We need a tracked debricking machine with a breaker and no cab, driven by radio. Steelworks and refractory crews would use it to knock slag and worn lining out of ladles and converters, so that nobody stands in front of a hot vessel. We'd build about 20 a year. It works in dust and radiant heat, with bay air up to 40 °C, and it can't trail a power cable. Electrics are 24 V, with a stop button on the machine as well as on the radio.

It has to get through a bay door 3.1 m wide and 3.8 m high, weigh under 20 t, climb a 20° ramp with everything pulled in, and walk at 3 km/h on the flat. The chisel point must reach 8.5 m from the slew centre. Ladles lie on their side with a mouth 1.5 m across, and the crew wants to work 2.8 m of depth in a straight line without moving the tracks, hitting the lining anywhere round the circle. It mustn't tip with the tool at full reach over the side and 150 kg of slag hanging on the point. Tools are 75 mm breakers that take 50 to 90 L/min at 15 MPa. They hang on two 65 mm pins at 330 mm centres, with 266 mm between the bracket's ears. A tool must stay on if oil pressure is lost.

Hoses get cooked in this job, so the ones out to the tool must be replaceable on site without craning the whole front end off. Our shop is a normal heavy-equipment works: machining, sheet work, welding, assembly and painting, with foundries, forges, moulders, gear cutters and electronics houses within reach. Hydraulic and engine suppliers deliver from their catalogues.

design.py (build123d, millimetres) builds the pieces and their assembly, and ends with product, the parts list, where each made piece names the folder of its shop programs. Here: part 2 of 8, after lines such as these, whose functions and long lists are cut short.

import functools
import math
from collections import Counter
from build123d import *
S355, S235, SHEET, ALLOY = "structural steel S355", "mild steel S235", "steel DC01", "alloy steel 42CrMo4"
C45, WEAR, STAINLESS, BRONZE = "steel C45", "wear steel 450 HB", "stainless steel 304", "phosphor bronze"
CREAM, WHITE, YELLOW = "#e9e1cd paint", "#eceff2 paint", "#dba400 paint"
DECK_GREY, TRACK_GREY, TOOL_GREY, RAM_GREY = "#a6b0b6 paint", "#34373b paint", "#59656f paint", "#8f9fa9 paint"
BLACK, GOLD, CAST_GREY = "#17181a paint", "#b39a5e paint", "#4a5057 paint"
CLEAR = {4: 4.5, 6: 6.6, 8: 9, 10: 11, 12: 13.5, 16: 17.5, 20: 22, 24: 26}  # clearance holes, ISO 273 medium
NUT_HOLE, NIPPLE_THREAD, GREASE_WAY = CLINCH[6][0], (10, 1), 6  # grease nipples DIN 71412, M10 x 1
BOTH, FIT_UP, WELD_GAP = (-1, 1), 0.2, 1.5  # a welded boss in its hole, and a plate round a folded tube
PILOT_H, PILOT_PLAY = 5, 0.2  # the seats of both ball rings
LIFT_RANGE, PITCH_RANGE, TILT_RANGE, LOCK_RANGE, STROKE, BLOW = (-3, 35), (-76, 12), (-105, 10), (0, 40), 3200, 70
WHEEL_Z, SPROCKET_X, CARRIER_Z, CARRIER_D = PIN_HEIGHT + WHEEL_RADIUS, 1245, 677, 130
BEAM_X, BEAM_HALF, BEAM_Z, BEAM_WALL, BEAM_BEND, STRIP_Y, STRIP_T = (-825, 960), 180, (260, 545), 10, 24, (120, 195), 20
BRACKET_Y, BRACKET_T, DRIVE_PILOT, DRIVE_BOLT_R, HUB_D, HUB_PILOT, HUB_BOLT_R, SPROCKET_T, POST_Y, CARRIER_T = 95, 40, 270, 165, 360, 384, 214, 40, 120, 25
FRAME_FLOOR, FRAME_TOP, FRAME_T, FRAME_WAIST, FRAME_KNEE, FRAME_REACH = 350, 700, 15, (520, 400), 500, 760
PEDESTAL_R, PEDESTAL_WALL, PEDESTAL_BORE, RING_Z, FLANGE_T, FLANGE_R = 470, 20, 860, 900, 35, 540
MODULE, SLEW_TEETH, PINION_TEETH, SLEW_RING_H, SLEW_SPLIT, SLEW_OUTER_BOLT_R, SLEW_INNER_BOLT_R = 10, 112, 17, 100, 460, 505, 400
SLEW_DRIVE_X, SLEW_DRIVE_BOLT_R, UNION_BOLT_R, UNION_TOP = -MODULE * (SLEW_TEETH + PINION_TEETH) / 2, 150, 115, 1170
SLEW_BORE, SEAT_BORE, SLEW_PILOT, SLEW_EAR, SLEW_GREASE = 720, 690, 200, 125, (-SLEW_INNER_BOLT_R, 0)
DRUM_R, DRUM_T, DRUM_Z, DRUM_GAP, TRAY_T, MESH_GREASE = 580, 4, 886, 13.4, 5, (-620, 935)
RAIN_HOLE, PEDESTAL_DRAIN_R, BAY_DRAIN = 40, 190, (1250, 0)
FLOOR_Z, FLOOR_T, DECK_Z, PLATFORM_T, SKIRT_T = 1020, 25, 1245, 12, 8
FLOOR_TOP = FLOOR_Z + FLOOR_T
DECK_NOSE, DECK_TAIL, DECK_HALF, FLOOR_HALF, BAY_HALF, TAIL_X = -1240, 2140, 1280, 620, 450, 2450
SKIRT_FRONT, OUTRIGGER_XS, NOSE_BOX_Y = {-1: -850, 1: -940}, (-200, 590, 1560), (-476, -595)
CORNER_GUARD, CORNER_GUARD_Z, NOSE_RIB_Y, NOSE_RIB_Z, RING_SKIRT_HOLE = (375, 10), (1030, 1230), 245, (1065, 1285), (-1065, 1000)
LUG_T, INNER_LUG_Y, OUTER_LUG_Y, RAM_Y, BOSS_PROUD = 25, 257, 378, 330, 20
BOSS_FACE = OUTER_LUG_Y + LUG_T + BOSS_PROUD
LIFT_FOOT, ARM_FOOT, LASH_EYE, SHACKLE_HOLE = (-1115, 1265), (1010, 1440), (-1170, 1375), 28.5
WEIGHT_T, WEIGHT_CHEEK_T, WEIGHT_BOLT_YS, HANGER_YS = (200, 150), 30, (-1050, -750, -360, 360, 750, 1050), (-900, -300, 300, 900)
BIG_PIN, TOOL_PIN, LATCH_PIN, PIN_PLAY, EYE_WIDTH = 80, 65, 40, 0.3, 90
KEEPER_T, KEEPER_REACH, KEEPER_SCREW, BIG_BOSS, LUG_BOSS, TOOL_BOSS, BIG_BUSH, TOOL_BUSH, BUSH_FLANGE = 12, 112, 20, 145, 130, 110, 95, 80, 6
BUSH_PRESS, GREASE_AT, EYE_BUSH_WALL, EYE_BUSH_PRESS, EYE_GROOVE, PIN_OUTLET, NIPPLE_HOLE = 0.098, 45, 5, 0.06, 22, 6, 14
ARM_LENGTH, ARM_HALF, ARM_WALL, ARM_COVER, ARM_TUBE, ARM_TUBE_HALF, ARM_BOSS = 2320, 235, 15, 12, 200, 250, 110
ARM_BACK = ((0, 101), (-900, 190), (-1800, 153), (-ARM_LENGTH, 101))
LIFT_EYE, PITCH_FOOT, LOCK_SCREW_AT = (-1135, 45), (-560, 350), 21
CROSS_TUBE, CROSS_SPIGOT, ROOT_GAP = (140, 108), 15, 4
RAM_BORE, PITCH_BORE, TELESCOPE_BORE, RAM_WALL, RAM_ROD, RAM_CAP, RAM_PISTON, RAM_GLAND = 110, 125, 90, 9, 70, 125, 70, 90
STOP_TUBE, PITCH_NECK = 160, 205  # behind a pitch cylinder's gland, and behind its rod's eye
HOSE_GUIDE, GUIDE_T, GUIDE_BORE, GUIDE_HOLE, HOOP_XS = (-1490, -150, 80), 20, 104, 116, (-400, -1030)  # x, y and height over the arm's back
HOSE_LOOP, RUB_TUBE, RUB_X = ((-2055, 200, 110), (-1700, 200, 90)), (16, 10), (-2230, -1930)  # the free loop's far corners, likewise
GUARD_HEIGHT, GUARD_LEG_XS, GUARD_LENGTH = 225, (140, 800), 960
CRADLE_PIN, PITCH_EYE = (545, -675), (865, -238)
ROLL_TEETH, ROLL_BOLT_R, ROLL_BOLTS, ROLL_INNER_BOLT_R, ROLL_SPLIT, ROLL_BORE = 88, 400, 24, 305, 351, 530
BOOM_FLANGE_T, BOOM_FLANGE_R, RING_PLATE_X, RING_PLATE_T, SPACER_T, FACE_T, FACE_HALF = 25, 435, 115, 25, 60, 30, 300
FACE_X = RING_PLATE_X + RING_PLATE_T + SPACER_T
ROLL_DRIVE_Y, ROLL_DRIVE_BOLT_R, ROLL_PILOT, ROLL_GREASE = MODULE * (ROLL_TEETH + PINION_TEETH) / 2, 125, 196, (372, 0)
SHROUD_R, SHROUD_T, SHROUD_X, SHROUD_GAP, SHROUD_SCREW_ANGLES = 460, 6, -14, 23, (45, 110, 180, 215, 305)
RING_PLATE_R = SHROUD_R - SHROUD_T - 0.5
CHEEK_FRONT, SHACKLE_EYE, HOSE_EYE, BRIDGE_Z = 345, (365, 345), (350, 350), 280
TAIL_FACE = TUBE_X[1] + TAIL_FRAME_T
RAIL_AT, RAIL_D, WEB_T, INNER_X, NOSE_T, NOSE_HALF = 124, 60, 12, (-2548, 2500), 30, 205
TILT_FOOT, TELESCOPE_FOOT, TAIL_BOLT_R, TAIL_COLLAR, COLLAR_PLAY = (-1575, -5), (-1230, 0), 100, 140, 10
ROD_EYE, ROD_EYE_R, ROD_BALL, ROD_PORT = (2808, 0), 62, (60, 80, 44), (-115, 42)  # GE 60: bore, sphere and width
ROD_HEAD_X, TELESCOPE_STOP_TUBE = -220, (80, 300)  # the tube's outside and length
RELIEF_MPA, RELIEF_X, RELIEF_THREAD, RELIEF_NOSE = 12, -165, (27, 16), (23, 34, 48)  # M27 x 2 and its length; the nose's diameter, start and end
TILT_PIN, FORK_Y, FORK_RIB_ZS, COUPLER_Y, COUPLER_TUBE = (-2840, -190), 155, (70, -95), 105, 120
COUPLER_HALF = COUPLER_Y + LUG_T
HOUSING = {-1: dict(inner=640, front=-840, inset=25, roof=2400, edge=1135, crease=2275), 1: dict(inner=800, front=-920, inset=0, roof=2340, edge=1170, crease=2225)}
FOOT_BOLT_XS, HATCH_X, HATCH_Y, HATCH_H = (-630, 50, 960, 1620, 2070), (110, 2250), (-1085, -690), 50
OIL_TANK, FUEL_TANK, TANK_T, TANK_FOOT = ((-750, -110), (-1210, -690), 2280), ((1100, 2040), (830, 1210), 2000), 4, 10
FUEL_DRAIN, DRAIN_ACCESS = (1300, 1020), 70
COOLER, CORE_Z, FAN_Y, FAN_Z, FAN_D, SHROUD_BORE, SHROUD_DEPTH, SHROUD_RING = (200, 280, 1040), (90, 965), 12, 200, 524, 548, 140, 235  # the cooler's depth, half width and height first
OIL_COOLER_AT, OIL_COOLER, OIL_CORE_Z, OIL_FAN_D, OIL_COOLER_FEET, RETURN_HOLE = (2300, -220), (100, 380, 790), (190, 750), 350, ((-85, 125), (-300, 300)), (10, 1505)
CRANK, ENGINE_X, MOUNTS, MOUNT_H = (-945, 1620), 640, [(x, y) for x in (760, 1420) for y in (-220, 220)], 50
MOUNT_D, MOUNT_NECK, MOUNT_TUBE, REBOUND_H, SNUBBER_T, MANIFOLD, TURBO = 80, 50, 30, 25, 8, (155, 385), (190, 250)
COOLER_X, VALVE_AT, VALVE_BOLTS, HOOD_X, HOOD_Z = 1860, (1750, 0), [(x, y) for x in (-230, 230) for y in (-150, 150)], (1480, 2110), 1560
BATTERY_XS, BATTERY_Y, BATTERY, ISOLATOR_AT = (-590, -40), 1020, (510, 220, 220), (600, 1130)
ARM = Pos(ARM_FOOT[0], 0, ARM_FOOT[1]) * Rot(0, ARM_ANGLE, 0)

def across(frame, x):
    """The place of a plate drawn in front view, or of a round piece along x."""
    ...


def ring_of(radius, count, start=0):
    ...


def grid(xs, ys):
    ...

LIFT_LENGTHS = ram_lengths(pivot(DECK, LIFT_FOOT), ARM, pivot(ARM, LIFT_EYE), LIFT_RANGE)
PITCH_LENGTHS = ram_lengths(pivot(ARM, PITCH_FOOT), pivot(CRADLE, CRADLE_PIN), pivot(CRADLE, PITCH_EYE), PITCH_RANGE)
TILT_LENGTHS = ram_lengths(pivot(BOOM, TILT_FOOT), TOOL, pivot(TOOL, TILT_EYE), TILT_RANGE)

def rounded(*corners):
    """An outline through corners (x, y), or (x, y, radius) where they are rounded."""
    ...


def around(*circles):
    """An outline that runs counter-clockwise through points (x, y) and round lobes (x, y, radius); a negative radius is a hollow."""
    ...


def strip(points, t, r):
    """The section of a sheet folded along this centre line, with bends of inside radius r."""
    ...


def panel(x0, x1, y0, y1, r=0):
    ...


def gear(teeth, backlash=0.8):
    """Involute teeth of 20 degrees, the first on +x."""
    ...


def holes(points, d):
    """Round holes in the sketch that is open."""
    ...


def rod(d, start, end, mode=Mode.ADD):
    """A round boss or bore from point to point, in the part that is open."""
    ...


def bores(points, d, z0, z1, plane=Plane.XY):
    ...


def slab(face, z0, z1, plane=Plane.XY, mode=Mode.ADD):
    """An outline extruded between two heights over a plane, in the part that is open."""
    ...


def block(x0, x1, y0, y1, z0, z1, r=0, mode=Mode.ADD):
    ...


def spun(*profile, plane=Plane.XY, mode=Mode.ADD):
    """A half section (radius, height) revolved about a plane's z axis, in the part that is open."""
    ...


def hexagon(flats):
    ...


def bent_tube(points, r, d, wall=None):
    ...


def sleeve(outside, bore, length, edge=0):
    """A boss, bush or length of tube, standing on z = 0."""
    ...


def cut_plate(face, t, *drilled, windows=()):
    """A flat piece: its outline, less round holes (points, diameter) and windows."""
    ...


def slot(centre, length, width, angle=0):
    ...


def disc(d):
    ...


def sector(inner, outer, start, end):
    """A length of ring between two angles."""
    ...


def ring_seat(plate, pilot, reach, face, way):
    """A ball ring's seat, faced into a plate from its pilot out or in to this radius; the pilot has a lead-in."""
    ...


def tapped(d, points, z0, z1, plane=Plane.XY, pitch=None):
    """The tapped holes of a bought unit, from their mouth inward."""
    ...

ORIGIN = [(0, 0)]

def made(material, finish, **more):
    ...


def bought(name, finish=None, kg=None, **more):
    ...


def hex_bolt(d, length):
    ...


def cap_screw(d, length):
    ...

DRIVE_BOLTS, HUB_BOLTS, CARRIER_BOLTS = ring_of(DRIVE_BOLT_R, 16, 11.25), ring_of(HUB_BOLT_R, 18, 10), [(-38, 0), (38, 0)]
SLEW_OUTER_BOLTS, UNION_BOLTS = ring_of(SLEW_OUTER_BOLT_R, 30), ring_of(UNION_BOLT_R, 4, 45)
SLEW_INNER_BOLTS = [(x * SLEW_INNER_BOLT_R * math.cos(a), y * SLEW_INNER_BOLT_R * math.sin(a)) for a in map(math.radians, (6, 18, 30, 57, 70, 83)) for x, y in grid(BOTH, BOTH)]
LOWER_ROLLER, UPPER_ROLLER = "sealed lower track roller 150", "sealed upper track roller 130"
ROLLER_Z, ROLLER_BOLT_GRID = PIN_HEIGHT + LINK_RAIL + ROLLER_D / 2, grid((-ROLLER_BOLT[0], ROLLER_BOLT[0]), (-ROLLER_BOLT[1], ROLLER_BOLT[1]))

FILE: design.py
@bought(LOWER_ROLLER, TRACK_GREY, 9.5)
def make_lower_roller_shaft():
    top = BEAM_Z[0] - STRIP_T - ROLLER_Z
    with BuildPart() as part:
        rod(50, (0, -175, 0), (0, 175, 0))
        for s in BOTH:
            slab(rounded((-70, top), (-70, -12), (-36, -12), (-30, -45, 20), (30, -45, 20), (36, -12), (70, -12), (70, top)), s * 117, s * 175, Plane.XZ)
            block(-70, 70, s * 117, s * 175, top, 40, mode=Mode.SUBTRACT)
        bores(ROLLER_BOLT_GRID, CLEAR[16], -12, top)
    return part.part


@bought(UPPER_ROLLER, "blackened steel", 13)
def make_upper_roller():
    r = CARRIER_D / 2
    with BuildPart() as part:
        spun((0, 60), (22.6, 60), (22.6, -95), (r, -95, 6), (r, -40), (r + 12, -32), (r + 12, 32), (r, 40), (r, 100, 6), (42, 100), (42, 90), (25, 90), (25, 102), (0, 102))
    return part.part


@bought(UPPER_ROLLER, TRACK_GREY, 3.2, threads=tapped(16, CARRIER_BOLTS, -POST_Y, 24 - POST_Y))
def make_upper_roller_shaft():
    with BuildPart() as part:
        slab(slot((0, 0), 125, 60), -POST_Y, 24 - POST_Y)
        rod(45, (0, 0, -POST_Y), (0, 0, 59.5))
        bores(CARRIER_BOLTS, 16, -POST_Y, 24 - POST_Y)
    return part.part


@bought("ISO4017 M16x55")
def make_roller_bolt():
    return hex_bolt(16, 55)


@bought("ISO4017 M16x65 10.9")
def make_drive_bolt():
    return hex_bolt(16, 65)


@bought("ISO4017 M16x45")
def make_carrier_bolt():
    return hex_bolt(16, 45)


@bought("ISO4017 M16x60 10.9")
def make_sprocket_bolt():
    """At 290 N m, on bare faces, a sprocket's bolts hold 48 kN m by friction."""
    return hex_bolt(16, 60)


@bought("ISO4017 M10x16")
def make_access_bolt():
    return hex_bolt(10, 16)


# ================================================================ slew

SLEW_RING, SLEW_DRIVE = "slewing ring, four-point ball, sealed, 112 outside teeth of module 10", "slew drive: piston motor 151 cm3, planetary reducer 16.8:1, plate brake"
CENTRE_UNION, SLEW_DRIVE_BOLTS, LOCK_BAR_BOLTS = "centre rotary union, six ways, 35 MPa", ring_of(SLEW_DRIVE_BOLT_R, 8, 22.5), [(-35, 0), (35, 0), (250, 0)]
LOCK_BAR_T = 10


def raceway(radius, height, mode):
    """The row of balls between two rings, as one bead."""
    add(Solid.make_torus(radius, 14 if mode == Mode.ADD else 14.1, Plane((0, 0, height))), mode=mode)


@bought(SLEW_RING, "blackened steel", 190, threads=tapped(20, SLEW_OUTER_BOLTS, 0, 50))
def make_slew_gear_ring():
    with BuildPart() as part:
        slab(gear(SLEW_TEETH), 0, SLEW_RING_H - 15)
        bores(ORIGIN, 2 * SLEW_SPLIT + 2, 0, SLEW_RING_H)
        raceway(SLEW_SPLIT, SLEW_RING_H / 2, Mode.SUBTRACT)
        bores(SLEW_OUTER_BOLTS, 20, 0, 50)
    return part.part


@bought(SLEW_RING, "blackened steel", 160, threads=tapped(20, SLEW_INNER_BOLTS, SLEW_RING_H, SLEW_RING_H - 50))
def make_slew_inner_ring():
    level = SLEW_RING_H / 2 + 20
    with BuildPart() as part:
        spun((SLEW_BORE / 2, 15), (SLEW_SPLIT - 1, 15), (SLEW_SPLIT - 1, SLEW_RING_H), (SLEW_BORE / 2, SLEW_RING_H))
        raceway(SLEW_SPLIT, SLEW_RING_H / 2, Mode.ADD)
        bores(SLEW_INNER_BOLTS, 20, SLEW_RING_H, SLEW_RING_H - 50)
        bores([SLEW_GREASE], GREASE_WAY, SLEW_RING_H, level - GREASE_WAY)
        bores([(0, level)], GREASE_WAY - 1, SLEW_GREASE[0], -SLEW_SPLIT, Plane.YZ)
    return part.part


def planetary_drive(flange, bolts, d, body, height, pilot, seat):
    """A braked motor on a planetary reducer, standing on its flange."""
    with BuildPart() as part:
        r = body / 2
        spun((40.1, -seat), (pilot / 2 - 1, -seat), (pilot / 2, 1 - seat), (pilot / 2, 0), (flange / 2, 0), (flange / 2, 28), (r - 15, 28), (r, 70), (r, 0.55 * height), (r - 25, 0.58 * height), (r - 25, 0.85 * height), (0, 0.85 * height), (0, 120), (40.1, 120))
        block(-75, 75, -r + 35, r - 35, 0.85 * height, height, 12)  # valve block with the crossover reliefs
        for s in BOTH:
            rod(40, (s * 40, r - 35, 0.925 * height), (s * 40, r - 10, 0.925 * height))
        bores(bolts, CLEAR[d], 0, 28)
    return part.part


def pinion_shaft(low, high):
    with BuildPart() as part:
        slab(gear(PINION_TEETH), low, high)
        rod(80, (0, 0, high), (0, 0, 119.5))
    return part.part


@bought(SLEW_DRIVE, CAST_GREY, 195)
def make_slew_drive():
    return planetary_drive(350, SLEW_DRIVE_BOLTS, 20, 260, 520, SLEW_PILOT, 45)


@bought(SLEW_DRIVE, "steel", 21)
def make_slew_pinion():
    return pinion_shaft(RING_Z + 2 - FLOOR_TOP, RING_Z + 88 - FLOOR_TOP)


@bought(CENTRE_UNION, CAST_GREY, 48)
def make_centre_union_body():
    with BuildPart() as part:
        spun((0, -220), (90, -220), (90, 0), (135, 0), (135, 20), (90, 20), (90, 130), (50.1, 130), (50.1, -190), (0, -190))
        bores(UNION_BOLTS, CLEAR[12], 0, 20)
    return part.part


@bought(CENTRE_UNION, "steel", 42, threads=tapped(16, LOCK_BAR_BOLTS[:2], UNION_TOP - FRAME_TOP, UNION_TOP - FRAME_TOP - 35))
def make_centre_union_spindle():
    top = UNION_TOP - FRAME_TOP
    with BuildPart() as part:
        grooves = [corner for z in range(-160, 100, 45) for corner in ((50, z), (43, z), (43, z + 16), (50, z + 16))]
        spun((0, -189.5), (50, -189.5), *grooves, (50, top - 110), (0, top - 110))
        block(-65, 65, -75, 75, top - 110, top, 10)
        bores(LOCK_BAR_BOLTS[:2], 16, top, top - 35)
    return part.part


@made(S355, DECK_GREY)
def make_lock_bar():
    """Turns the union's spindle with the deck."""
    drop, step, t = UNION_TOP - FLOOR_TOP, 190, LOCK_BAR_T
    with BuildPart() as part:
        with BuildSketch(Plane.XZ):
            add(strip([(-65, t / 2), (step, t / 2), (step, t / 2 - drop), (290, t / 2 - drop)], t, 15))
        extrude(amount=30, both=True)
        bores(LOCK_BAR_BOLTS, CLEAR[16], -drop, t)
    return part.part


@bought("ISO4017 M20x75 10.9")
def make_pedestal_bolt():
    """All four bolt circles of the two ball rings are tightened to 520 N m."""
    return hex_bolt(20, 75)


@bought("ISO4762 M20x80 10.9")
def make_deck_ring_screw():
    return cap_screw(20, 80)


@bought("ISO4762 M20x50")
def make_slew_drive_screw():
    return cap_screw(20, 50)


@bought("ISO4017 M12x35")
def make_union_bolt():
    return hex_bolt(12, 35)


@bought("ISO4017 M16x30")
def make_lock_bar_bolt():
    return hex_bolt(16, 30)


# ================================================================ deck

LIFT_KEEPER, ARM_KEEPER, CRADLE_KEEPER, PITCH_KEEPER, FORK_KEEPER, INNER_KEEPER, EYE_KEEPER = 235, 270, 90, 130, 8, 0, 125  # the way each keeper's tail points
DECK_FRONT, REAR_T = DECK_NOSE + 20, 20
DECK_BACK = DECK_TAIL - REAR_T
WEIGHT_Z = (FLOOR_TOP + DECK_Z) / 2
HANGER_X, WEIGHT_HALF = (DECK_TAIL + TAIL_X) / 2, DECK_HALF - WEIGHT_CHEEK_T
CHEEK_BOLTS = [(2200, 970), (2390, 970), (2200, 1190)]


def tank_bolts(tank):
    (x0, x1), (y0, y1), _ = tank
    return grid((x0 - 30, x1 + 30), (y0 + 80, y1 - 80))


def foot_bolts(side):
    return grid(FOOT_BOLT_XS, (side * (HOUSING[side]["inner"] - 30), side * (DECK_HALF - 45)))


OIL_BOLTS, FUEL_BOLTS = tank_bolts(OIL_TANK), tank_bolts(FUEL_TANK)
ENGINE_BOLTS = [(x, CRANK[0] + y) for x, y in MOUNTS]
COOLER_Y = CRANK[0] + FAN_Y
COOLER_BOLTS = grid((COOLER_X - SHROUD_DEPTH - 30, COOLER_X + COOLER[0] + 35), (COOLER_Y - 200, COOLER_Y + 200))
OIL_COOLER_BOLTS = [(OIL_COOLER_AT[0] + x, OIL_COOLER_AT[1] + y) for x, y in grid(*OIL_COOLER_FEET)]
HOOD_BOLTS = grid((HOOD_X[0] + 60, HOOD_X[1] - 60), (-BAY_HALF - 60, BAY_HALF + 60))
BATTERY_BOLTS, ISOLATOR_BOLTS = grid(BATTERY_XS, (BATTERY_Y - 160, BATTERY_Y + 160)), [(ISOLATOR_AT[0] + s * 80, ISOLATOR_AT[1]) for s in BOTH]


@made(S355, DECK_GREY)
def make_deck_floor():
    outline = rounded((DECK_NOSE - 15, -FLOOR_HALF + 20, 20), (DECK_NOSE + 200, -FLOOR_HALF), (DECK_TAIL, -FLOOR_HALF), (DECK_TAIL, FLOOR_HALF), (DECK_NOSE + 200, FLOOR_HALF), (DECK_NOSE - 15, FLOOR_HALF - 20, 20))
    return cut_plate(outline, FLOOR_T, (ORIGIN, 320), (SLEW_INNER_BOLTS, CLEAR[20]), ([(SLEW_DRIVE_X, 0)], SLEW_PILOT + 2), ([(SLEW_DRIVE_X + x, y) for x, y in SLEW_DRIVE_BOLTS], 20),
                     (LOCK_BAR_BOLTS[2:] + [(VALVE_AT[0] + x, y) for x, y in VALVE_BOLTS], 16), ([SLEW_GREASE], NIPPLE_THREAD[0]), ([BAY_DRAIN], RAIN_HOLE))  # the last drains the valve's bay


@made(S355, DECK_GREY)
def make_ring_seat():
    """Locates both the slewing ring and its drive."""
    with BuildPart() as plate:
        with BuildSketch():
            Circle(SLEW_SPLIT)
            add(slot((SLEW_DRIVE_X + SLEW_EAR, 0), 4 * SLEW_EAR, 2 * SLEW_EAR))
            holes(ORIGIN, SEAT_BORE)
            holes(SLEW_INNER_BOLTS, CLEAR[20])
            holes([(SLEW_DRIVE_X, 0)], SLEW_PILOT + PILOT_PLAY / 2)
            holes([SLEW_GREASE], CLEAR[8])
        extrude(amount=FLOOR_Z - RING_Z - SLEW_RING_H + PILOT_H)
    return ring_seat(plate.part, SLEW_BORE - PILOT_PLAY, SLEW_EAR - SLEW_DRIVE_X + 1, 0, 1)


DRUM_END = Vector(-DRUM_R, 0).rotate(Axis.Z, -DRUM_GAP)
SLEW_HOOD_X = SLEW_DRIVE_X - SLEW_EAR - 10


@made(S235, TRACK_GREY)
def make_slew_drum():
    """Hangs from the deck round the slewing ring's teeth, and keeps their grease in."""
    with BuildPart() as part:
        slab(sector(DRUM_R - DRUM_T, DRUM_R, 0, 360 - 2 * DRUM_GAP), 0, FLOOR_Z - DRUM_Z)
    return part.part


@made(S235, TRACK_GREY)
def make_slew_hood():
    """Closes the drum round the pinion."""
    x, y = DRUM_END.X, DRUM_END.Y
    with BuildPart() as part:
        with BuildSketch():
            add(strip([(x, y), (SLEW_HOOD_X, y), (SLEW_HOOD_X, -y), (x, -y)], SHROUD_T, 30))
        extrude(amount=FLOOR_Z - DRUM_Z)
        bores([(MESH_GREASE[0], MESH_GREASE[1] - DRUM_Z)], NIPPLE_THREAD[0], y - SHROUD_T, y + SHROUD_T, Plane.XZ)
    return part.part


@made(S235, TRACK_GREY)
def make_slew_hood_floor():
    y = DRUM_END.Y + SHROUD_T
    return cut_plate(panel(SLEW_HOOD_X - SHROUD_T, 0, -y, y, 36), TRAY_T, (ORIGIN, 2 * (DRUM_R - DRUM_T)))


def lift_lug(*rest):
    """The front of a lug plate: up the nose, round the lift cylinder's pin and away under its barrel."""
    return around(*rest, (-985, 1268, -28), (*LIFT_FOOT, 85), (DECK_FRONT, 1315), (DECK_FRONT, FLOOR_TOP))


@made(S355, DECK_GREY)
def make_main_girder():
    outline = lift_lug((DECK_BACK, FLOOR_TOP), (DECK_BACK, DECK_Z), (1500, DECK_Z), (*ARM_FOOT, 135), (620, 1345), (-760, 1345))
    return cut_plate(outline, LUG_T, ([LIFT_FOOT], LUG_BOSS + FIT_UP), ([ARM_FOOT], BIG_BOSS + FIT_UP))


@made(S355, DECK_GREY)
def make_lift_lug():
    return cut_plate(lift_lug((-870, FLOOR_TOP), (-870, 1200)), LUG_T, ([LIFT_FOOT], LUG_BOSS + FIT_UP))


@made(S355, DECK_GREY)
def make_hinge_seat():
    return cut_plate(around((ARM_FOOT[0] - 330, FLOOR_TOP), (ARM_FOOT[0] + 330, FLOOR_TOP), (*ARM_FOOT, 135)), LUG_T, ([ARM_FOOT], BIG_BOSS + FIT_UP))


@made(S355, DECK_GREY)
def make_deck_nose():
    """Scooped out in front of each lift cylinder."""
    half = [(BAY_HALF - 10, FLOOR_TOP), (BAY_HALF - 10, 1275, 10), (OUTER_LUG_Y + 15, 1310), (RAM_Y, 1215, 45), (INNER_LUG_Y + 10, 1320)]
    return cut_plate(rounded(*half, *[(-y, *rest) for y, *rest in half[::-1]]), DECK_FRONT - DECK_NOSE)


@made(S355, DECK_GREY)
def make_deck_diaphragm():
    return cut_plate(panel(-INNER_LUG_Y, INNER_LUG_Y, FLOOR_TOP, 1300), 15, windows=[panel(-200, 200, 1075, 1230, 40)])


@made(S355, DECK_GREY)
def make_deck_tail():
    return cut_plate(panel(SKIRT_T - DECK_HALF, DECK_HALF - SKIRT_T, FLOOR_TOP, DECK_Z), REAR_T, ([(y, WEIGHT_Z) for y in WEIGHT_BOLT_YS], CLEAR[24]))


@made(S355, DECK_GREY)
def make_outrigger():
    root, top = INNER_LUG_Y + LUG_T, DECK_Z - PLATFORM_T
    return cut_plate(panel(root, DECK_HALF - SKIRT_T, FLOOR_TOP, top), 12, windows=[slot((y, (FLOOR_TOP + top) / 2), 160, 70) for y in (800, 1080)])

def skirt(side):
    y, x = side * (DECK_HALF - SKIRT_T / 2), SKIRT_FRONT[side] + SKIRT_T / 2
    with BuildPart() as part:
        with BuildSketch():
            add(strip([(x, side * (OUTER_LUG_Y + LUG_T + 30)), (x, y), (DECK_TAIL, y)], SKIRT_T, 12))
        extrude(amount=DECK_Z - FLOOR_TOP)
    return part.part


@made(S235, DECK_GREY)
def make_near_skirt():
    return skirt(-1)


@made(S235, DECK_GREY)
def make_far_skirt():
    return skirt(1)


def platform(side, *drilled):
    x, y = SKIRT_FRONT[side] + SKIRT_T, side * (DECK_HALF - SKIRT_T)
    return cut_plate(rounded((x, side * BAY_HALF), (x, y, 12), (DECK_BACK, y), (DECK_BACK, side * BAY_HALF)), PLATFORM_T, (foot_bolts(side) + [p for p in HOOD_BOLTS if p[1] * side > 0], 10), *drilled)


@made(S235, DECK_GREY)
def make_near_platform():
    return platform(-1, (OIL_BOLTS + COOLER_BOLTS, 12), (ENGINE_BOLTS, MOUNT_NECK))


@made(S235, DECK_GREY)
def make_far_platform():
    return platform(1, (FUEL_BOLTS, 12), (BATTERY_BOLTS + ISOLATOR_BOLTS, 10), ([FUEL_DRAIN], DRAIN_ACCESS))


@made(S235, DECK_GREY)
def make_ring_skirt():
    """Stiffens the floor's rim."""
    half, (x, z) = [(DECK_NOSE + 10, 590), (250, 590), (595, 245)], RING_SKIRT_HOLE
    with BuildPart() as part:
        with BuildSketch():
            add(strip([*half, *[(x, -y) for x, y in half[::-1]]], 6, 40))
        extrude(amount=58)
        bores([(x, z - FLOOR_Z + 58)], CLEAR[20], -FLOOR_HALF, FLOOR_HALF, Plane.XZ)
    return part.part


@made(S235, DECK_GREY)
def make_corner_guard():
    """Folded round a front corner of the skirt."""
    leg, t = CORNER_GUARD
    with BuildPart() as part:
        with BuildSketch():
            add(strip([(-t / 2, leg), (-t / 2, -t / 2), (leg, -t / 2)], t, 12 + SKIRT_T))
        extrude(amount=CORNER_GUARD_Z[1] - CORNER_GUARD_Z[0])
    return part.part


@made(S355, DECK_GREY)
def make_nose_rib():
    return cut_plate(panel(-11, 11, *NOSE_RIB_Z, 8), 10)


@made(S235, DECK_GREY)
def make_front_apron():
    return cut_plate(panel(-593, 593, -58, 0), 10)


@made(S235, DECK_GREY)
def make_nose_box():
    with BuildPart() as part:
        with BuildSketch():
            add(strip([(4, 0), (4, 141), (225, 141), (225, 0)], 8, 12))
        extrude(amount=NOSE_BOX_Y[0] - NOSE_BOX_Y[1])
    return part.part


@made(S235, DECK_GREY)
def make_nose_box_side():
    return cut_plate(rounded((0, 0), (229, 0), (229, 145, 20), (0, 145, 20)), 8)


@made(S355, DECK_GREY)
def make_nose_gusset():
    return cut_plate(rounded((0, 0), (150, 0), (150, 15), (15, 190), (0, 190)), 15)


@made(S355, DECK_GREY)
def make_tow_pad():
    return cut_plate(panel(-115, 115, 1100, 1240, 15), 15)


@made(S355, DECK_GREY)
def make_tow_claw():
    return cut_plate(rounded((0, 1110), (0, 1230), (-18, 1230), (-30, 1150), (-55, 1150, 8), (-55, 1110, 15)), 20)


@made(S355, DECK_GREY)
def make_lashing_lug():
    return cut_plate(around((DECK_FRONT, FLOOR_TOP), (-1040, FLOOR_TOP), (*LASH_EYE, 45), (DECK_FRONT, 1320)), FACE_T, ([LASH_EYE], SHACKLE_HOLE))


SHACKLE_THREAD = {"d": 28, "pitch": 3, "from": [0, 0, -FACE_T / 2 - 1], "to": [0, 0, -FACE_T / 2 - 27]}


@bought("bow shackle 6.5 t", "zinc steel", 2, threads=[{"male": False, **SHACKLE_THREAD}])
def make_shackle_bow():
    """Its pin lies along z, and the bow points along x."""
    y = FACE_T / 2 + 14
    with BuildPart() as part:
        add(bent_tube([(10, 0, -y), (60, 0, -y), (120, 0, -y - 24), (185, 0, -y), (185, 0, y), (120, 0, y + 24), (60, 0, y), (10, 0, y)], 30, 24))
        for s in BOTH:
            rod(58, (0, 0, s * (y - 13)), (0, 0, s * (y + 13)))
        rod(28, (0, 0, -60), (0, 0, 60), Mode.SUBTRACT)
    return part.part


@bought("screw pin for a 6.5 t shackle", "#c4284a paint", 0.5, threads=[{"male": True, **SHACKLE_THREAD}])
def make_shackle_pin():
    y = FACE_T / 2 + 27
    with BuildPart() as part:
        spun((0, -y), (14, -y), (14, y), (19, y), (19, y + 12, 5), (0, y + 12))
    return part.part


@made(S235, DECK_GREY)
def make_upper_weight():
    with BuildPart() as part:
        with BuildSketch():
            add(panel(DECK_TAIL - HANGER_X, TAIL_X - HANGER_X, -WEIGHT_HALF, WEIGHT_HALF))
        extrude(amount=WEIGHT_T[0])
        bores([(0, y) for y in HANGER_YS], 24, 0, 60)
        bores([(x - HANGER_X, y) for x, y in OIL_COOLER_BOLTS], 12, WEIGHT_T[0], WEIGHT_T[0] - 20)
        bores([(y, WEIGHT_Z - FLOOR_TOP) for y in WEIGHT_BOLT_YS], 24, DECK_TAIL - HANGER_X, DECK_TAIL - HANGER_X + 60, Plane.YZ)
        for s in BOTH:
            bores([(x - HANGER_X, z - FLOOR_TOP) for x, z in CHEEK_BOLTS if z > FLOOR_TOP], 16, s * WEIGHT_HALF, s * (WEIGHT_HALF - 40), Plane.XZ)
    return part.part


@made(S235, DECK_GREY)
def make_lower_weight():
    with BuildPart() as part:
        with BuildSketch():
            add(panel(DECK_TAIL + 15 - HANGER_X, TAIL_X - HANGER_X, -WEIGHT_HALF, WEIGHT_HALF))
        extrude(amount=-WEIGHT_T[1])
        bores([(0, y) for y in HANGER_YS], CLEAR[24], 0, -WEIGHT_T[1])
        for s in BOTH:
            bores([(x - HANGER_X, z - FLOOR_TOP) for x, z in CHEEK_BOLTS if z < FLOOR_TOP], 16, s * WEIGHT_HALF, s * (WEIGHT_HALF - 40), Plane.XZ)
    return part.part


@made(S235, DECK_GREY)
def make_weight_cheek():
    outline = rounded((DECK_TAIL, 890), (DECK_TAIL + 45, 840, 20), (TAIL_X, 830, 15), (TAIL_X, DECK_Z), (DECK_TAIL, DECK_Z))
    return cut_plate(outline, WEIGHT_CHEEK_T, (CHEEK_BOLTS, CLEAR[16]), windows=[slot((2320, 1110), 160, 48, -35)])


@bought("ISO4017 M24x70")
def make_weight_bolt():
    return hex_bolt(24, 70)


@bought("ISO4017 M24x200")
def make_hanger_bolt():
    return hex_bolt(24, 200)


@bought("ISO4762 M16x60")
def make_weight_cheek_screw():
    return cap_screw(16, 60)


# ================================================================ pins, bosses and bushes

KEEPER_HOLES = [(-KEEPER_SCREW, 0), (KEEPER_SCREW, 0)]
CROSS_PIN_HALF = RAM_Y + EYE_WIDTH / 2 + 1
CROSS_BOSS_FACE = RAM_Y - EYE_WIDTH / 2 - 1
LUG_PIN_LENGTH = BOSS_FACE - INNER_LUG_Y + BOSS_PROUD
FORK_FACE = FORK_Y + LUG_T + BOSS_PROUD
INNER_BOSS = COUPLER_HALF - EYE_WIDTH / 2 - 1
ROD_LUG_Y = (ROD_BALL[2] + PIN_PLAY) / 2
ROD_PIN_HALF = ROD_LUG_Y + LUG_T + PIN_PLAY / 2


def pin(d, length, both_ends=False, eye_at=None):
    """A hardened pin that hangs from z = 0, tapped for its keeper. With a cylinder's eye so far in from a tapped end, it is drilled from there to grease it."""
    way = (NIPPLE_THREAD[0] - NIPPLE_THREAD[1]) / 2
    with BuildPart() as part:
        with BuildSketch():
            Circle((d - PIN_PLAY) / 2)
        extrude(amount=-length)
        chamfer(part.edges().filter_by(GeomType.CIRCLE), 2)
        for end, inward in ((0, -1), (-length, 1))[:1 + both_ends]:
            bores(KEEPER_HOLES, 12, end, end + inward * 26)
            if eye_at:
                outlet = end + inward * (eye_at - EYE_GROOVE)
                floor = outlet + inward * PIN_OUTLET
                bores(ORIGIN, NIPPLE_THREAD[0], end, end + inward * NIPPLE_THREAD[0])
                spun((0, end), (way, end), (way, floor), (0, floor + inward * 0.6 * way), mode=Mode.SUBTRACT)
                bores([(0, outlet)], PIN_OUTLET, 0, d, Plane.XZ)
    return part.part


@made(ALLOY, "steel")
def make_pivot_pin():
    return pin(BIG_PIN, 2 * BOSS_FACE)


@made(ALLOY, "steel")
def make_cross_pin():
    return pin(BIG_PIN, 2 * CROSS_PIN_HALF, both_ends=True, eye_at=CROSS_PIN_HALF - RAM_Y)


@made(ALLOY, "steel")
def make_lug_pin():
    return pin(BIG_PIN, LUG_PIN_LENGTH, eye_at=BOSS_FACE - RAM_Y)


@made(ALLOY, "steel")
def make_tilt_pin():
    return pin(TOOL_PIN, 2 * FORK_FACE)


@made(ALLOY, "steel")
def make_eye_pin():
    return pin(TOOL_PIN, 2 * COUPLER_HALF, eye_at=COUPLER_HALF)


@made(ALLOY, "steel")
def make_rod_pin():
    return pin(ROD_BALL[0], 2 * ROD_PIN_HALF, both_ends=True)


def keeper():
    """A disc with a flag."""
    with BuildSketch() as outline:
        Circle(55)
        add(panel(0, KEEPER_REACH + 20, -26, 26, 6))
        fillet(outline.vertices().filter_by(lambda corner: 40 < corner.X < 50), 6)
    return cut_plate(outline.face(), KEEPER_T, (KEEPER_HOLES + [(KEEPER_REACH, 0)], CLEAR[12]), (ORIGIN, NIPPLE_HOLE))


@made(S235, GOLD)
def make_keeper():
    return keeper()


@made(S235, CREAM, folder="keeper")
def make_cradle_keeper():
    return keeper()


def keeper_block():
    return cut_plate(panel(-20, 20, -32, 32, 5), BOSS_PROUD, (ORIGIN, 12))


@made(S355, DECK_GREY)
def make_keeper_block():
    return keeper_block()


@made(S355, CREAM, folder="keeper_block")
def make_cradle_keeper_block():
    return keeper_block()


@made(S235, RAM_GREY)
def make_pin_cap():
    return cut_plate(disc(120), KEEPER_T, (KEEPER_HOLES, CLEAR[12]), (ORIGIN, NIPPLE_HOLE))


@bought("ISO4017 M12x30")
def make_keeper_bolt():
    return hex_bolt(12, 30)


@made(S355, CREAM)
def make_pivot_boss():
    return sleeve(BIG_BOSS, BIG_PIN, BOSS_FACE - INNER_LUG_Y, 1)


@made(S355, DECK_GREY)
def make_lug_boss():
    return sleeve(LUG_BOSS, BIG_PIN, LUG_T + BOSS_PROUD, 1)


@made(S355, CREAM, folder="lug_boss")
def make_cradle_boss():
    return sleeve(LUG_BOSS, BIG_PIN, LUG_T + BOSS_PROUD, 1)


@made(S355, TOOL_GREY)
def make_eye_boss():
    return sleeve(TOOL_BOSS, TOOL_PIN, INNER_BOSS, 1)


def flanged_bush(bore, outside, length):
    """Pressed in, down to its flange on z = 0."""
    r, seat, rim = bore / 2, (outside + BUSH_PRESS) / 2, outside / 2 + 14
    with BuildPart() as part:
        spun((r + 1, -length), (seat - 1, -length), (seat, 1 - length), (seat, 0), (rim, 0), (rim, BUSH_FLANGE), (r + 1, BUSH_FLANGE), (r, BUSH_FLANGE - 1), (r, 1 - length))
    return part.part


def greased(boss, z, radius, bore):
    """A boss with a nipple's thread on its +x side, drilled through to its bore."""
    d, pitch = NIPPLE_THREAD
    with BuildPart() as part:
        add(boss)
        rod(d, (radius, 0, z), (radius - 10, 0, z), Mode.SUBTRACT)
        rod(d - pitch, (radius, 0, z), (bore / 2 - 2, 0, z), Mode.SUBTRACT)
    return part.part


NIPPLE, NIPPLE_STUD = "grease nipple DIN 71412 A, M10 x 1", [{"male": True, "d": NIPPLE_THREAD[0], "pitch": NIPPLE_THREAD[1], "from": [0, 0, 0], "to": [0, 0, -5.5]}]


def nipple():
    with BuildPart() as part:
        spun((0, -5.5), (NIPPLE_THREAD[0] / 2, -5.5), (NIPPLE_THREAD[0] / 2, 0), (3.5, 0), (3.5, 4), (2.4, 6), (3.25, 8.5), (2, 10.5), (0, 10.5))
        slab(hexagon(11), 0, 3)
    return part.part


@bought(NIPPLE, "zinc steel", 0.007, threads=NIPPLE_STUD)
def make_grease_nipple():
    return nipple()


@bought("long grease nipple M10 x 1, head to DIN 71412", "zinc steel", 0.016, threads=NIPPLE_STUD)
def make_pin_nipple():
    """Reaches through a keeper or a cap."""
    with BuildPart() as part:
        spun((0, -5.5), (NIPPLE_THREAD[0] / 2, -5.5), (NIPPLE_THREAD[0] / 2, 0), (6.5, 0), (6.5, KEEPER_T), (0, KEEPER_T))
        add(nipple().moved(Pos(0, 0, KEEPER_T)))
    return part.part


@bought("grease line stud M10 x 1", "blackened steel", 0.02, threads=NIPPLE_STUD)
def make_line_stud():
    with BuildPart() as part:
        rod(NIPPLE_THREAD[0], (0, 0, -5.5), (0, 0, 22))
        slab(hexagon(14), 0, 12)
        bores(ORIGIN, 4, -5.5, 22)
    return part.part


@made(BRONZE, "bronze")
def make_pivot_bush():
    with BuildPart() as part:
        add(flanged_bush(BIG_PIN, BIG_BUSH, 90))
        bores([(0, -GREASE_AT)], 9, 0, BIG_BUSH, Plane.YZ)
    return part.part


@made(BRONZE, "bronze")
def make_tilt_bush():
    return flanged_bush(TOOL_PIN, TOOL_BUSH, 70)


def eye_bush(bore):
    """Pressed into a cylinder's eye; its two joined grooves take the grease from the pin."""
    r, seat, half = bore / 2, (bore + EYE_BUSH_PRESS) / 2 + EYE_BUSH_WALL, EYE_WIDTH / 2
    groove = [(r + depth, EYE_GROOVE + z) for depth, z in ((0, -5), (1.5, -4), (1.5, 4), (0, 5))]
    side = [*groove, (r, half - 1), (r + 1, half), (seat - 1, half), (seat, half - 1)]
    with BuildPart() as part:
        spun(*side, *[(x, -z) for x, z in side[::-1]], plane=Plane.XZ)
        block(-3, 3, -EYE_GROOVE, EYE_GROOVE, -r - 1, r + 1, mode=Mode.SUBTRACT)
    return part.part


@bought(f"hardened steel bush {BIG_PIN} x {BIG_PIN + 2 * EYE_BUSH_WALL} x {EYE_WIDTH} with grease grooves and a dust lip in each end", "steel", 0.93)
def make_eye_bush():
    return eye_bush(BIG_PIN)


@bought(f"hardened steel bush {TOOL_PIN} x {TOOL_PIN + 2 * EYE_BUSH_WALL} x {EYE_WIDTH} with grease grooves and a dust lip in each end", "steel", 0.76)
def make_small_eye_bush():
    return eye_bush(TOOL_PIN)


# ================================================================ cylinders

def ram_barrel(lengths, pin_d, eye_r, flange=None, bore=RAM_BORE, head=RAM_GLAND):
    """Along x from its eye, whose pin lies along y; the gland is on."""
    end = RAM_CAP + RAM_PISTON + lengths[2] - lengths[1] + head
    r, inside, gland, flange = bore / 2 + RAM_WALL, bore / 2, RAM_ROD / 2 + 0.05, flange or bore + 2 * RAM_WALL
    with BuildPart() as part:
        spun((0, RAM_CAP - 32), (r, RAM_CAP - 32, 12), (r, end - 50), (flange / 2 + 1, end - 50), (flange / 2 + 1, end - 15), (gland + 15, end - 15), (gland + 12, end), (gland, end),
             (gland, end - head), (inside, end - head), (inside, RAM_CAP), (0, RAM_CAP), plane=Plane.YZ)
        slab(around((0, 0, eye_r), (RAM_CAP - 30, -40), (RAM_CAP - 30, 40)), -EYE_WIDTH / 2, EYE_WIDTH / 2, Plane.XZ)
        rod(pin_d + 2 * EYE_BUSH_WALL, (0, -EYE_WIDTH, 0), (0, EYE_WIDTH, 0), Mode.SUBTRACT)
    return part.part, end


def ram_rod(lengths, pin_d, eye_r, neck=0, bore=RAM_BORE):
    """From its eye back along -x to the piston."""
    back, r, land = RAM_CAP - lengths[1], RAM_ROD / 2, bore / 2 - 0.05
    seals = [corner for x in (15, 42) for corner in ((land, back + x), (land - 5, back + x), (land - 5, back + x + 13), (land, back + x + 13))]
    with BuildPart() as part:
        spun((0, back), (land, back), *seals, (land, back + RAM_PISTON), (r, back + RAM_PISTON), (r, -eye_r - neck - 10), (r + 8, -eye_r - neck - 5), (r + 8, 30 - eye_r), (0, 30 - eye_r), plane=Plane.YZ)
        rod(2 * eye_r, (0, -EYE_WIDTH / 2, 0), (0, EYE_WIDTH / 2, 0))
        rod(pin_d + 2 * EYE_BUSH_WALL, (0, -EYE_WIDTH, 0), (0, EYE_WIDTH, 0), Mode.SUBTRACT)
    return part.part


def ram_size(bore, rod_d, lengths):
    """Bore, rod and stroke, as the cylinder is ordered."""
    return f"{bore}/{rod_d} x {lengths[2] - lengths[1]:.0f}"


LIFT_RAM_NAME = f"lift cylinder {ram_size(RAM_BORE, RAM_ROD, LIFT_LENGTHS)}, 30 MPa, with holding valve"
PITCH_RAM_NAME = f"pitch cylinder {ram_size(PITCH_BORE, RAM_ROD, PITCH_LENGTHS)}, 30 MPa, with holding valve"
TILT_RAM_NAME = f"tilt cylinder {ram_size(RAM_BORE, RAM_ROD, TILT_LENGTHS)}, with holding valve, 30 MPa in and 17 MPa out"
TELESCOPE_RAM_NAME = (f"telescope cylinder {TELESCOPE_BORE}/{RAM_ROD} x {STROKE}, 30 MPa in and {RELIEF_MPA} MPa out, fed through the rod, with {TELESCOPE_STOP_TUBE[1]} mm stop tube, holding valve, "
                      f"direct-acting relief cartridge sealed at {RELIEF_MPA} MPa at 120 L/min, and a maintenance-free spherical rod eye GE 60")
GUARD_BOLTS = [(-25, 88), (25, 88)]


@bought(LIFT_RAM_NAME, RAM_GREY, 48, threads=[t for x in GUARD_LEG_XS for t in tapped(10, GUARD_BOLTS, x, x + 25, Plane.YZ)])
def make_lift_barrel():
    barrel, end = ram_barrel(LIFT_LENGTHS, BIG_PIN, 68, 154)
    with BuildPart() as part:
        add(barrel)
        for x in GUARD_LEG_XS:
            block(x, x + 25, -42, 42, RAM_BORE / 2 + 2, 106)
            bores(GUARD_BOLTS, 10, x, x + 25, Plane.YZ)
        block(220, 330, -40, 40, RAM_BORE / 2 + 2, 150, 6)  # holding valve
        add(bent_tube([(330, 0, 125), (end - 130, 0, 125), (end - 130, 0, RAM_BORE / 2 + 3)], 30, 22))  # feed to the rod's side
    return part.part


@bought(LIFT_RAM_NAME, "chrome", 39)
def make_lift_rod():
    return ram_rod(LIFT_LENGTHS, BIG_PIN, 68)


@bought(PITCH_RAM_NAME, RAM_GREY, 68)
def make_pitch_barrel():
    barrel, end = ram_barrel(PITCH_LENGTHS, BIG_PIN, 68, 170, PITCH_BORE, RAM_GLAND + STOP_TUBE)
    with BuildPart() as part:
        add(barrel)
        block(150, 280, -40, 40, -PITCH_BORE / 2 - 2, -135, 6)  # holding valve
        block(end - 135, end - 70, -30, 30, -PITCH_BORE / 2 - 2, -135, 6)
        rod(22, (280, 0, -105), (end - 135, 0, -105))
    return part.part


@bought(PITCH_RAM_NAME, "#73828c paint", 52)
def make_pitch_rod():
    return ram_rod(PITCH_LENGTHS, BIG_PIN, 64, PITCH_NECK, PITCH_BORE)


@bought(TILT_RAM_NAME, TOOL_GREY, 31)
def make_tilt_barrel():
    barrel, end = ram_barrel(TILT_LENGTHS, TOOL_PIN, 56)
    with BuildPart() as part:
        add(barrel)
        block(130, 230, RAM_BORE / 2 + 2, 100, -30, 30, 6)  # holding valve
        add(bent_tube([(230, 85, 0), (end - 120, 85, 0), (end - 120, RAM_BORE / 2 + 3, 0)], 18, 18))
    return part.part


@bought(TILT_RAM_NAME, "chrome", 33)
def make_tilt_rod():
    return ram_rod(TILT_LENGTHS, TOOL_PIN, 56)


TELESCOPE_LENGTH, TAIL_BOLTS = ROD_EYE[0] - TELESCOPE_FOOT[0], ring_of(TAIL_BOLT_R, 4, 45)
TELESCOPE_END = INNER_X[1] + 40 - TELESCOPE_FOOT[0]
TELESCOPE_CAP = TELESCOPE_END - RAM_GLAND - STROKE - TELESCOPE_STOP_TUBE[1] - RAM_PISTON


@bought(TELESCOPE_RAM_NAME, TOOL_GREY, 112)
def make_telescope_barrel():
    r, inside, gland, end = TELESCOPE_BORE / 2 + RAM_WALL, TELESCOPE_BORE / 2, RAM_ROD / 2 + 0.05, TELESCOPE_END
    with BuildPart() as part:
        spun((0, 85), (r, 85, 10), (r, end - 60), (TAIL_COLLAR / 2, end - 50), (TAIL_COLLAR / 2, end), (gland, end), (gland, end - RAM_GLAND), (inside, end - RAM_GLAND), (inside, TELESCOPE_CAP), (0, TELESCOPE_CAP), plane=Plane.YZ)
        slab(around((0, 0, 50), (90, -20), (90, 20)), -EYE_WIDTH / 2, EYE_WIDTH / 2, Plane.XZ)
        rod(TOOL_PIN, (0, -EYE_WIDTH, 0), (0, EYE_WIDTH, 0), Mode.SUBTRACT)
    return part.part


def relief_cartridge():
    """Limits the thrust on the long rod, and comes fitted to it. Its nose is open to the piston's side, with no holding valve between, and it spills to the other hose. Drawn shut."""
    (d, length), (nose, start, end) = RELIEF_THREAD, RELIEF_NOSE
    with BuildPart() as part:
        spun((0, -end), (nose / 2 - 1, -end), (nose / 2, 1 - end), (nose / 2, -start), (10, -start), (10, -length), (d / 2, -length), (d / 2, 0), (0, 0))
        slab(hexagon(32), 0, 14)
        spun((0, 14), (14, 14), (14, 62, 2), (9, 62), (9, 78, 2), (0, 78))  # spring housing and sealed cap
        bores(ORIGIN, 14, -end, -start - 2)
        bores([(0, -(length + start) / 2)], 11, -d, d, Plane.YZ)
    return part.part


@bought(TELESCOPE_RAM_NAME, "chrome", 116)
def make_telescope_rod():
    """From its eye back along -x. One oil way runs through the piston, and the other opens behind it. Run out, the stop tube keeps the piston apart from the gland."""
    back, land, r, (port_x, port_z), way = TELESCOPE_CAP - TELESCOPE_LENGTH, TELESCOPE_BORE / 2 - 0.05, RAM_ROD / 2, ROD_PORT, 16
    tube_d, tube_length = TELESCOPE_STOP_TUBE
    with BuildPart() as part:
        spun((0, back), (land, back), (land, back + RAM_PISTON), (r, back + RAM_PISTON), (r, ROD_HEAD_X), (0, ROD_HEAD_X), plane=Plane.YZ)
        rod(tube_d, (back + RAM_PISTON, 0, 0), (back + RAM_PISTON + tube_length, 0, 0))
        block(ROD_HEAD_X, -ROD_EYE_R - 5, 1 - r, r - 1, -port_z, port_z)  # head with the ports, the holding valve and the relief
        slab(around((0, 0, ROD_EYE_R), (-ROD_EYE_R - 5, port_z), (-ROD_EYE_R - 5, -port_z)), 3 - ROD_BALL[2] / 2, ROD_BALL[2] / 2 - 3, Plane.XZ)
        add(Solid.make_sphere(ROD_BALL[1] / 2 + 0.05, Plane.XZ), mode=Mode.SUBTRACT)
        for s, end in ((1, back), (-1, back + RAM_PISTON)):
            rod(way, (port_x + way, 0, s * way), (end, 0, s * way), Mode.SUBTRACT)
            rod(way - 1, (port_x, 0, s * way), (port_x, 0, s * port_z), Mode.SUBTRACT)
        bores([(back + RAM_PISTON + way / 2 + 1, 0)], way - 1, -way, -land)
        bores([(RELIEF_X, 0)], RELIEF_THREAD[0], -port_z, RELIEF_NOSE[1] + 1 - port_z)  # the relief's cavity crosses the lower way
        bores([(RELIEF_X, 0)], RELIEF_NOSE[0], -port_z, way)  # and opens in the piston's
        add(relief_cartridge().moved(Pos(RELIEF_X, 0, -port_z) * Rot(180, 0, 0)))
    return part.part


@bought(TELESCOPE_RAM_NAME, "steel", 0.6)
def make_rod_ball():
    bore, sphere, width = ROD_BALL
    with BuildPart() as part:
        Sphere(sphere / 2)
        Box(sphere + 2, sphere + 2, width, mode=Mode.INTERSECT)
        bores(ORIGIN, bore, -width, width)
    return part.part


ROD_FOOT_X, ROD_FOOT_HALF = TAIL_FACE - LUG_T, 95


@made(S355, CREAM)
def make_rod_foot():
    """The telescope cylinder hangs between its two pins, and takes no part in guiding the inner boom."""
    return cut_plate(panel(-ROD_FOOT_HALF, ROD_FOOT_HALF, -ROD_FOOT_HALF, ROD_FOOT_HALF, 20), LUG_T, (TAIL_BOLTS, 16))


def rod_lug(bore):
    x, half = ROD_FOOT_X - ROD_EYE[0], ROD_FOOT_HALF - 23
    return cut_plate(around((0, 0, ROD_EYE_R - 2), (x, -half), (x, half)), LUG_T, (ORIGIN, bore))


@made(S355, CREAM)
def make_rod_lug():
    return rod_lug(ROD_BALL[0])


@made(S235, RAM_GREY)
def make_ram_guard():
    with BuildPart() as part:
        with BuildSketch():
            add(strip([(-66, -34), (-66, -2), (66, -2), (66, -34)], 4, 5))
        extrude(amount=GUARD_LENGTH)
    return part.part


@made(S235, RAM_GREY)
def make_guard_leg():
    top = GUARD_HEIGHT - 4
    return cut_plate(rounded((-42, 72), (42, 72), (56, top), (-56, top)), 6, (GUARD_BOLTS, CLEAR[10]), windows=[panel(-13, 13, 50, 165, 12)])


@bought("ISO4017 M10x25")
def make_guard_bolt():
    return hex_bolt(10, 25)


# ================================================================ lift arm

@made(S355, CREAM)
def make_arm_side():
    start, end = ARM_BACK[0], ARM_BACK[-1]
    inset = lambda a, b: (a[0] + math.copysign(45, b[0] - a[0]), a[1] + 45 * (b[1] - a[1]) / abs(b[0] - a[0]))
    outline = rounded((45 - ARM_LENGTH, -ARM_TUBE / 2), (-45, -ARM_TUBE / 2), inset(start, ARM_BACK[1]), *[(*p, 3 * ARM_COVER) for p in ARM_BACK[1:-1]], inset(end, ARM_BACK[-2]))
    return cut_plate(outline, ARM_WALL, ([(0, 0), (-ARM_LENGTH, 0)], ARM_TUBE), ([LIFT_EYE], BIG_BOSS + FIT_UP))


@made(S355, CREAM)
def make_arm_belly():
    return cut_plate(panel(-ARM_LENGTH, 0, -ARM_TUBE_HALF, ARM_TUBE_HALF), ARM_COVER, windows=[slot((-1480, 0), 460, 230)])


def arm_back(x):
    """Height of the arm's back, outside."""
    (x0, z0), (x1, z1) = next(pair for pair in zip(ARM_BACK, ARM_BACK[1:]) if pair[1][0] <= x)
    return z0 + (z1 - z0) * (x - x0) / (x1 - x0) + ARM_COVER * math.hypot(1, (z1 - z0) / (x1 - x0))


@made(S355, CREAM)
def make_arm_back():
    line = [Vector(*p) for p in ARM_BACK]
    ups = [Vector((b - a).Y, (a - b).X).normalized() for a, b in zip(line, line[1:])]
    middle = [p + (m + n) * (ARM_COVER / 2 / (1 + m.dot(n))) for p, m, n in zip(line, ups[:1] + ups, ups + ups[-1:])]
    with BuildPart() as part:
        with BuildSketch():
            add(strip([tuple(p)[:2] for p in middle], ARM_COVER, 3 * ARM_COVER))
        extrude(amount=ARM_TUBE_HALF, both=True)
    return part.part


@made(S355, CREAM)
def make_arm_diaphragm():
    return cut_plate(panel(ARM_WALL - ARM_HALF, ARM_HALF - ARM_WALL, -ARM_TUBE / 2, 150), 10, windows=[slot((0, 25), 240, 120)])


@made(S355, CREAM)
def make_arm_boss():
    return greased(sleeve(ARM_TUBE, BIG_BUSH, ARM_BOSS, 1), ARM_BOSS - GREASE_AT, ARM_TUBE / 2, BIG_BUSH)


@made(S355, CREAM)
def make_arm_tube():
    return sleeve(ARM_TUBE, ARM_TUBE - 32, 2 * (ARM_TUBE_HALF - ARM_BOSS))


@made(S355, CREAM)
def make_cross_boss():
    """Its spigot centres the cross tube and backs the root of a 45 degree groove, which is welded through the tube's whole wall on the bench."""
    r, bore, spigot, land = BIG_BOSS / 2, BIG_PIN / 2, CROSS_TUBE[1] / 2 - FIT_UP, CROSS_TUBE[1] / 2 + 1
    with BuildPart() as part:
        spun((bore + 1, -CROSS_SPIGOT), (spigot - 1, -CROSS_SPIGOT), (spigot, 1 - CROSS_SPIGOT), (spigot, 0), (land, 0), (land, ROOT_GAP), (r, ROOT_GAP + r - land),
             (r, ARM_BOSS - 1), (r - 1, ARM_BOSS), (bore + 1, ARM_BOSS), (bore, ARM_BOSS - 1), (bore, 1 - CROSS_SPIGOT))
        bores([(0, ARM_BOSS - LOCK_SCREW_AT)], 12, 0, BIG_BOSS, Plane.YZ)
    return part.part


@bought("ISO4017 M12x40")
def make_lock_screw():
    return hex_bolt(12, 40)


@made(S355, CREAM)
def make_cross_tube():
    return sleeve(*CROSS_TUBE, 2 * (CROSS_BOSS_FACE - ARM_BOSS))


@made(S355, CREAM)
def make_pitch_ear():
    return cut_plate(around(*[(x, arm_back(x)) for x in (-880, -230)], (*PITCH_FOOT, 115)), LUG_T, ([PITCH_FOOT], BIG_BOSS + FIT_UP))


def back_slope(x):
    return math.degrees(math.atan2(arm_back(x - 1) - arm_back(x + 1), 2))


@made(S235, CREAM)
def make_hose_hoop():
    t, half, height = 4, 160, 60
    with BuildPart() as part:
        with BuildSketch():
            add(strip([(-half - 45, t / 2), (-half, t / 2), (-half, height), (half, height), (half, t / 2), (half + 45, t / 2)], t, 5))
        extrude(amount=20, both=True)
    return part.part


def on_back(x):
    """Across the arm's back, with y out of it and z toward the foot."""
    return across(ARM, x) * Pos(0, arm_back(x)) * Rot(back_slope(x), 0, 0)


GUIDE_SEAT = on_back(HOSE_GUIDE[0]) * Pos(*HOSE_GUIDE[1:])


@made(S355, CREAM)
def make_hose_guide():
    """Its bush grips the sleeve where the free loop ends; nothing slides in it."""
    return cut_plate(around((-90, -HOSE_GUIDE[2]), (90, -HOSE_GUIDE[2]), (0, 0, GUIDE_HOLE / 2 + GUIDE_T)), GUIDE_T, (ORIGIN, GUIDE_HOLE))


@made(S235, CREAM)
def make_rub_tube():
    """Keeps the sleeve off the edge of the arm's back."""
    return sleeve(*RUB_TUBE, RUB_X[1] - RUB_X[0])


def grommet(outline, t, wall):
    """A rubber lining for an opening in a plate that lies under z = 0, with a lip on each face."""
    with BuildPart() as part:
        slab(outline(3), 0, 3)
        slab(outline(0), -t, 0)
        slab(outline(2), -t - 3, -t)
        slab(outline(-wall), -t - 3, 3, mode=Mode.SUBTRACT)
    return part.part


@bought(f"rubber grommet {GUIDE_BORE} for a {GUIDE_HOLE} hole", "black rubber", material="rubber", grams=75)
def make_guide_bush():
    return grommet(lambda grow: disc(GUIDE_HOLE + 2 * grow), GUIDE_T, (GUIDE_HOLE - GUIDE_BORE) / 2)

@made(S355, TRACK_GREY)
def make_transport_lug():
    belly = -ARM_TUBE / 2 - ARM_COVER
    return cut_plate(around((-1860, belly), (-2290, belly), (-2150, -235, 55), (-2040, -225, -40)), FACE_T, ([(-2150, -235)], 46))


# ================================================================ cradle and roll

ROLL_BOLT_RING, ROLL_INNER_BOLTS = ring_of(ROLL_BOLT_R, ROLL_BOLTS, 3), ring_of(ROLL_INNER_BOLT_R, 20, 9)
ROLL_DRIVE_BOLTS, RING_BACK = ring_of(ROLL_DRIVE_BOLT_R, 6, 30), RING_PLATE_X + RING_PLATE_T
FACE_BACK, SHROUD_SCREW_X, DRIVE_EAR = FACE_X + FACE_T, RING_PLATE_X + RING_PLATE_T / 2, 165
FLARE = Vector(CHEEK_FRONT - FACE_BACK, OUTER_LUG_Y + LUG_T - FACE_HALF)
ROLL_RING, ROLL_DRIVE = "roll bearing, four-point ball, sealed, 88 outside teeth of module 10", "roll drive: piston motor 56 cm3, planetary reducer 20:1, plate brake"


@made(S355, CREAM)
def make_cradle_face():
    foot, (eye_y, eye_z) = CRADLE_PIN[1], SHACKLE_EYE
    half = [(215, foot), (FACE_HALF, foot), (FACE_HALF, 215, 40), (eye_y + 45, eye_z - 35, 30), (eye_y + 45, eye_z + 45, 40), (200, eye_z + 45, 30), (130, 340, 30)]
    outline = rounded(*half, *[(-y, *rest) for y, *rest in half[::-1]], (-150, -535, 170), (150, -535, 170))
    return cut_plate(outline, FACE_T, (ORIGIN, ROLL_BORE), ([(s * eye_y, eye_z) for s in BOTH], SHACKLE_HOLE))


@made(S355, CREAM)
def make_ring_spacer():
    return cut_plate(disc(720), SPACER_T, (ORIGIN, ROLL_BORE))


@made(S355, CREAM)
def make_ring_plate():
    """Locates both the roll bearing and its drive."""
    r = RING_PLATE_R
    with BuildPart() as plate:
        with BuildSketch():
            Circle(r)
            add(slot((ROLL_DRIVE_Y - 100, 0), 200 + 2 * DRIVE_EAR, 2 * DRIVE_EAR))
            holes(ORIGIN, ROLL_BORE)
            holes(ROLL_INNER_BOLTS, 20)
            holes([(ROLL_DRIVE_Y, 0)], ROLL_PILOT + PILOT_PLAY / 2)
            holes([(ROLL_DRIVE_Y + y, z) for y, z in ROLL_DRIVE_BOLTS], 16)
        extrude(amount=RING_PLATE_T + PILOT_H)
        for angle in SHROUD_SCREW_ANGLES:
            rod(8, *[Vector(k, 0, RING_PLATE_T / 2 + PILOT_H).rotate(Axis.Z, angle) for k in (r + 1, r - 20)], Mode.SUBTRACT)
    return ring_seat(plate.part, 2 * ROLL_SPLIT - 2 + PILOT_PLAY, ROLL_BORE / 2 - 1, 0, 1)


@made(S355, CREAM)
def make_ring_gusset():
    return cut_plate(rounded((RING_BACK, 130), (FACE_X, 130), (FACE_X, FACE_HALF), (RING_BACK, 225)), 15)


@made(S355, CREAM)
def make_ear_gusset():
    return cut_plate(rounded((RING_BACK, 250), (FACE_X, 250), (FACE_X, 365), (RING_BACK, 345)), 15)


def cheek_outline(front, *top):
    foot = CRADLE_PIN[1]
    return around((front, foot), (385, foot), (*CRADLE_PIN, 110), (800, -560, -90), (*PITCH_EYE, 82), *top)


@made(S355, CREAM)
def make_inner_cheek():
    outline = cheek_outline(FACE_BACK, (540, 180), (*HOSE_EYE, 78), (FACE_BACK, 370))
    return cut_plate(outline, LUG_T, ([CRADLE_PIN], BIG_BOSS + FIT_UP), ([PITCH_EYE], LUG_BOSS + FIT_UP), ([HOSE_EYE], GUIDE_BORE + 4))


@made(S355, CREAM)
def make_outer_cheek():
    outline = cheek_outline(CHEEK_FRONT, (505, 135, 55), (CHEEK_FRONT, 240))
    return cut_plate(outline, LUG_T, ([CRADLE_PIN], BIG_BOSS + FIT_UP), ([PITCH_EYE], LUG_BOSS + FIT_UP), windows=[around((595, -400, 88), (680, -265, 20), (425, 70, 16))])
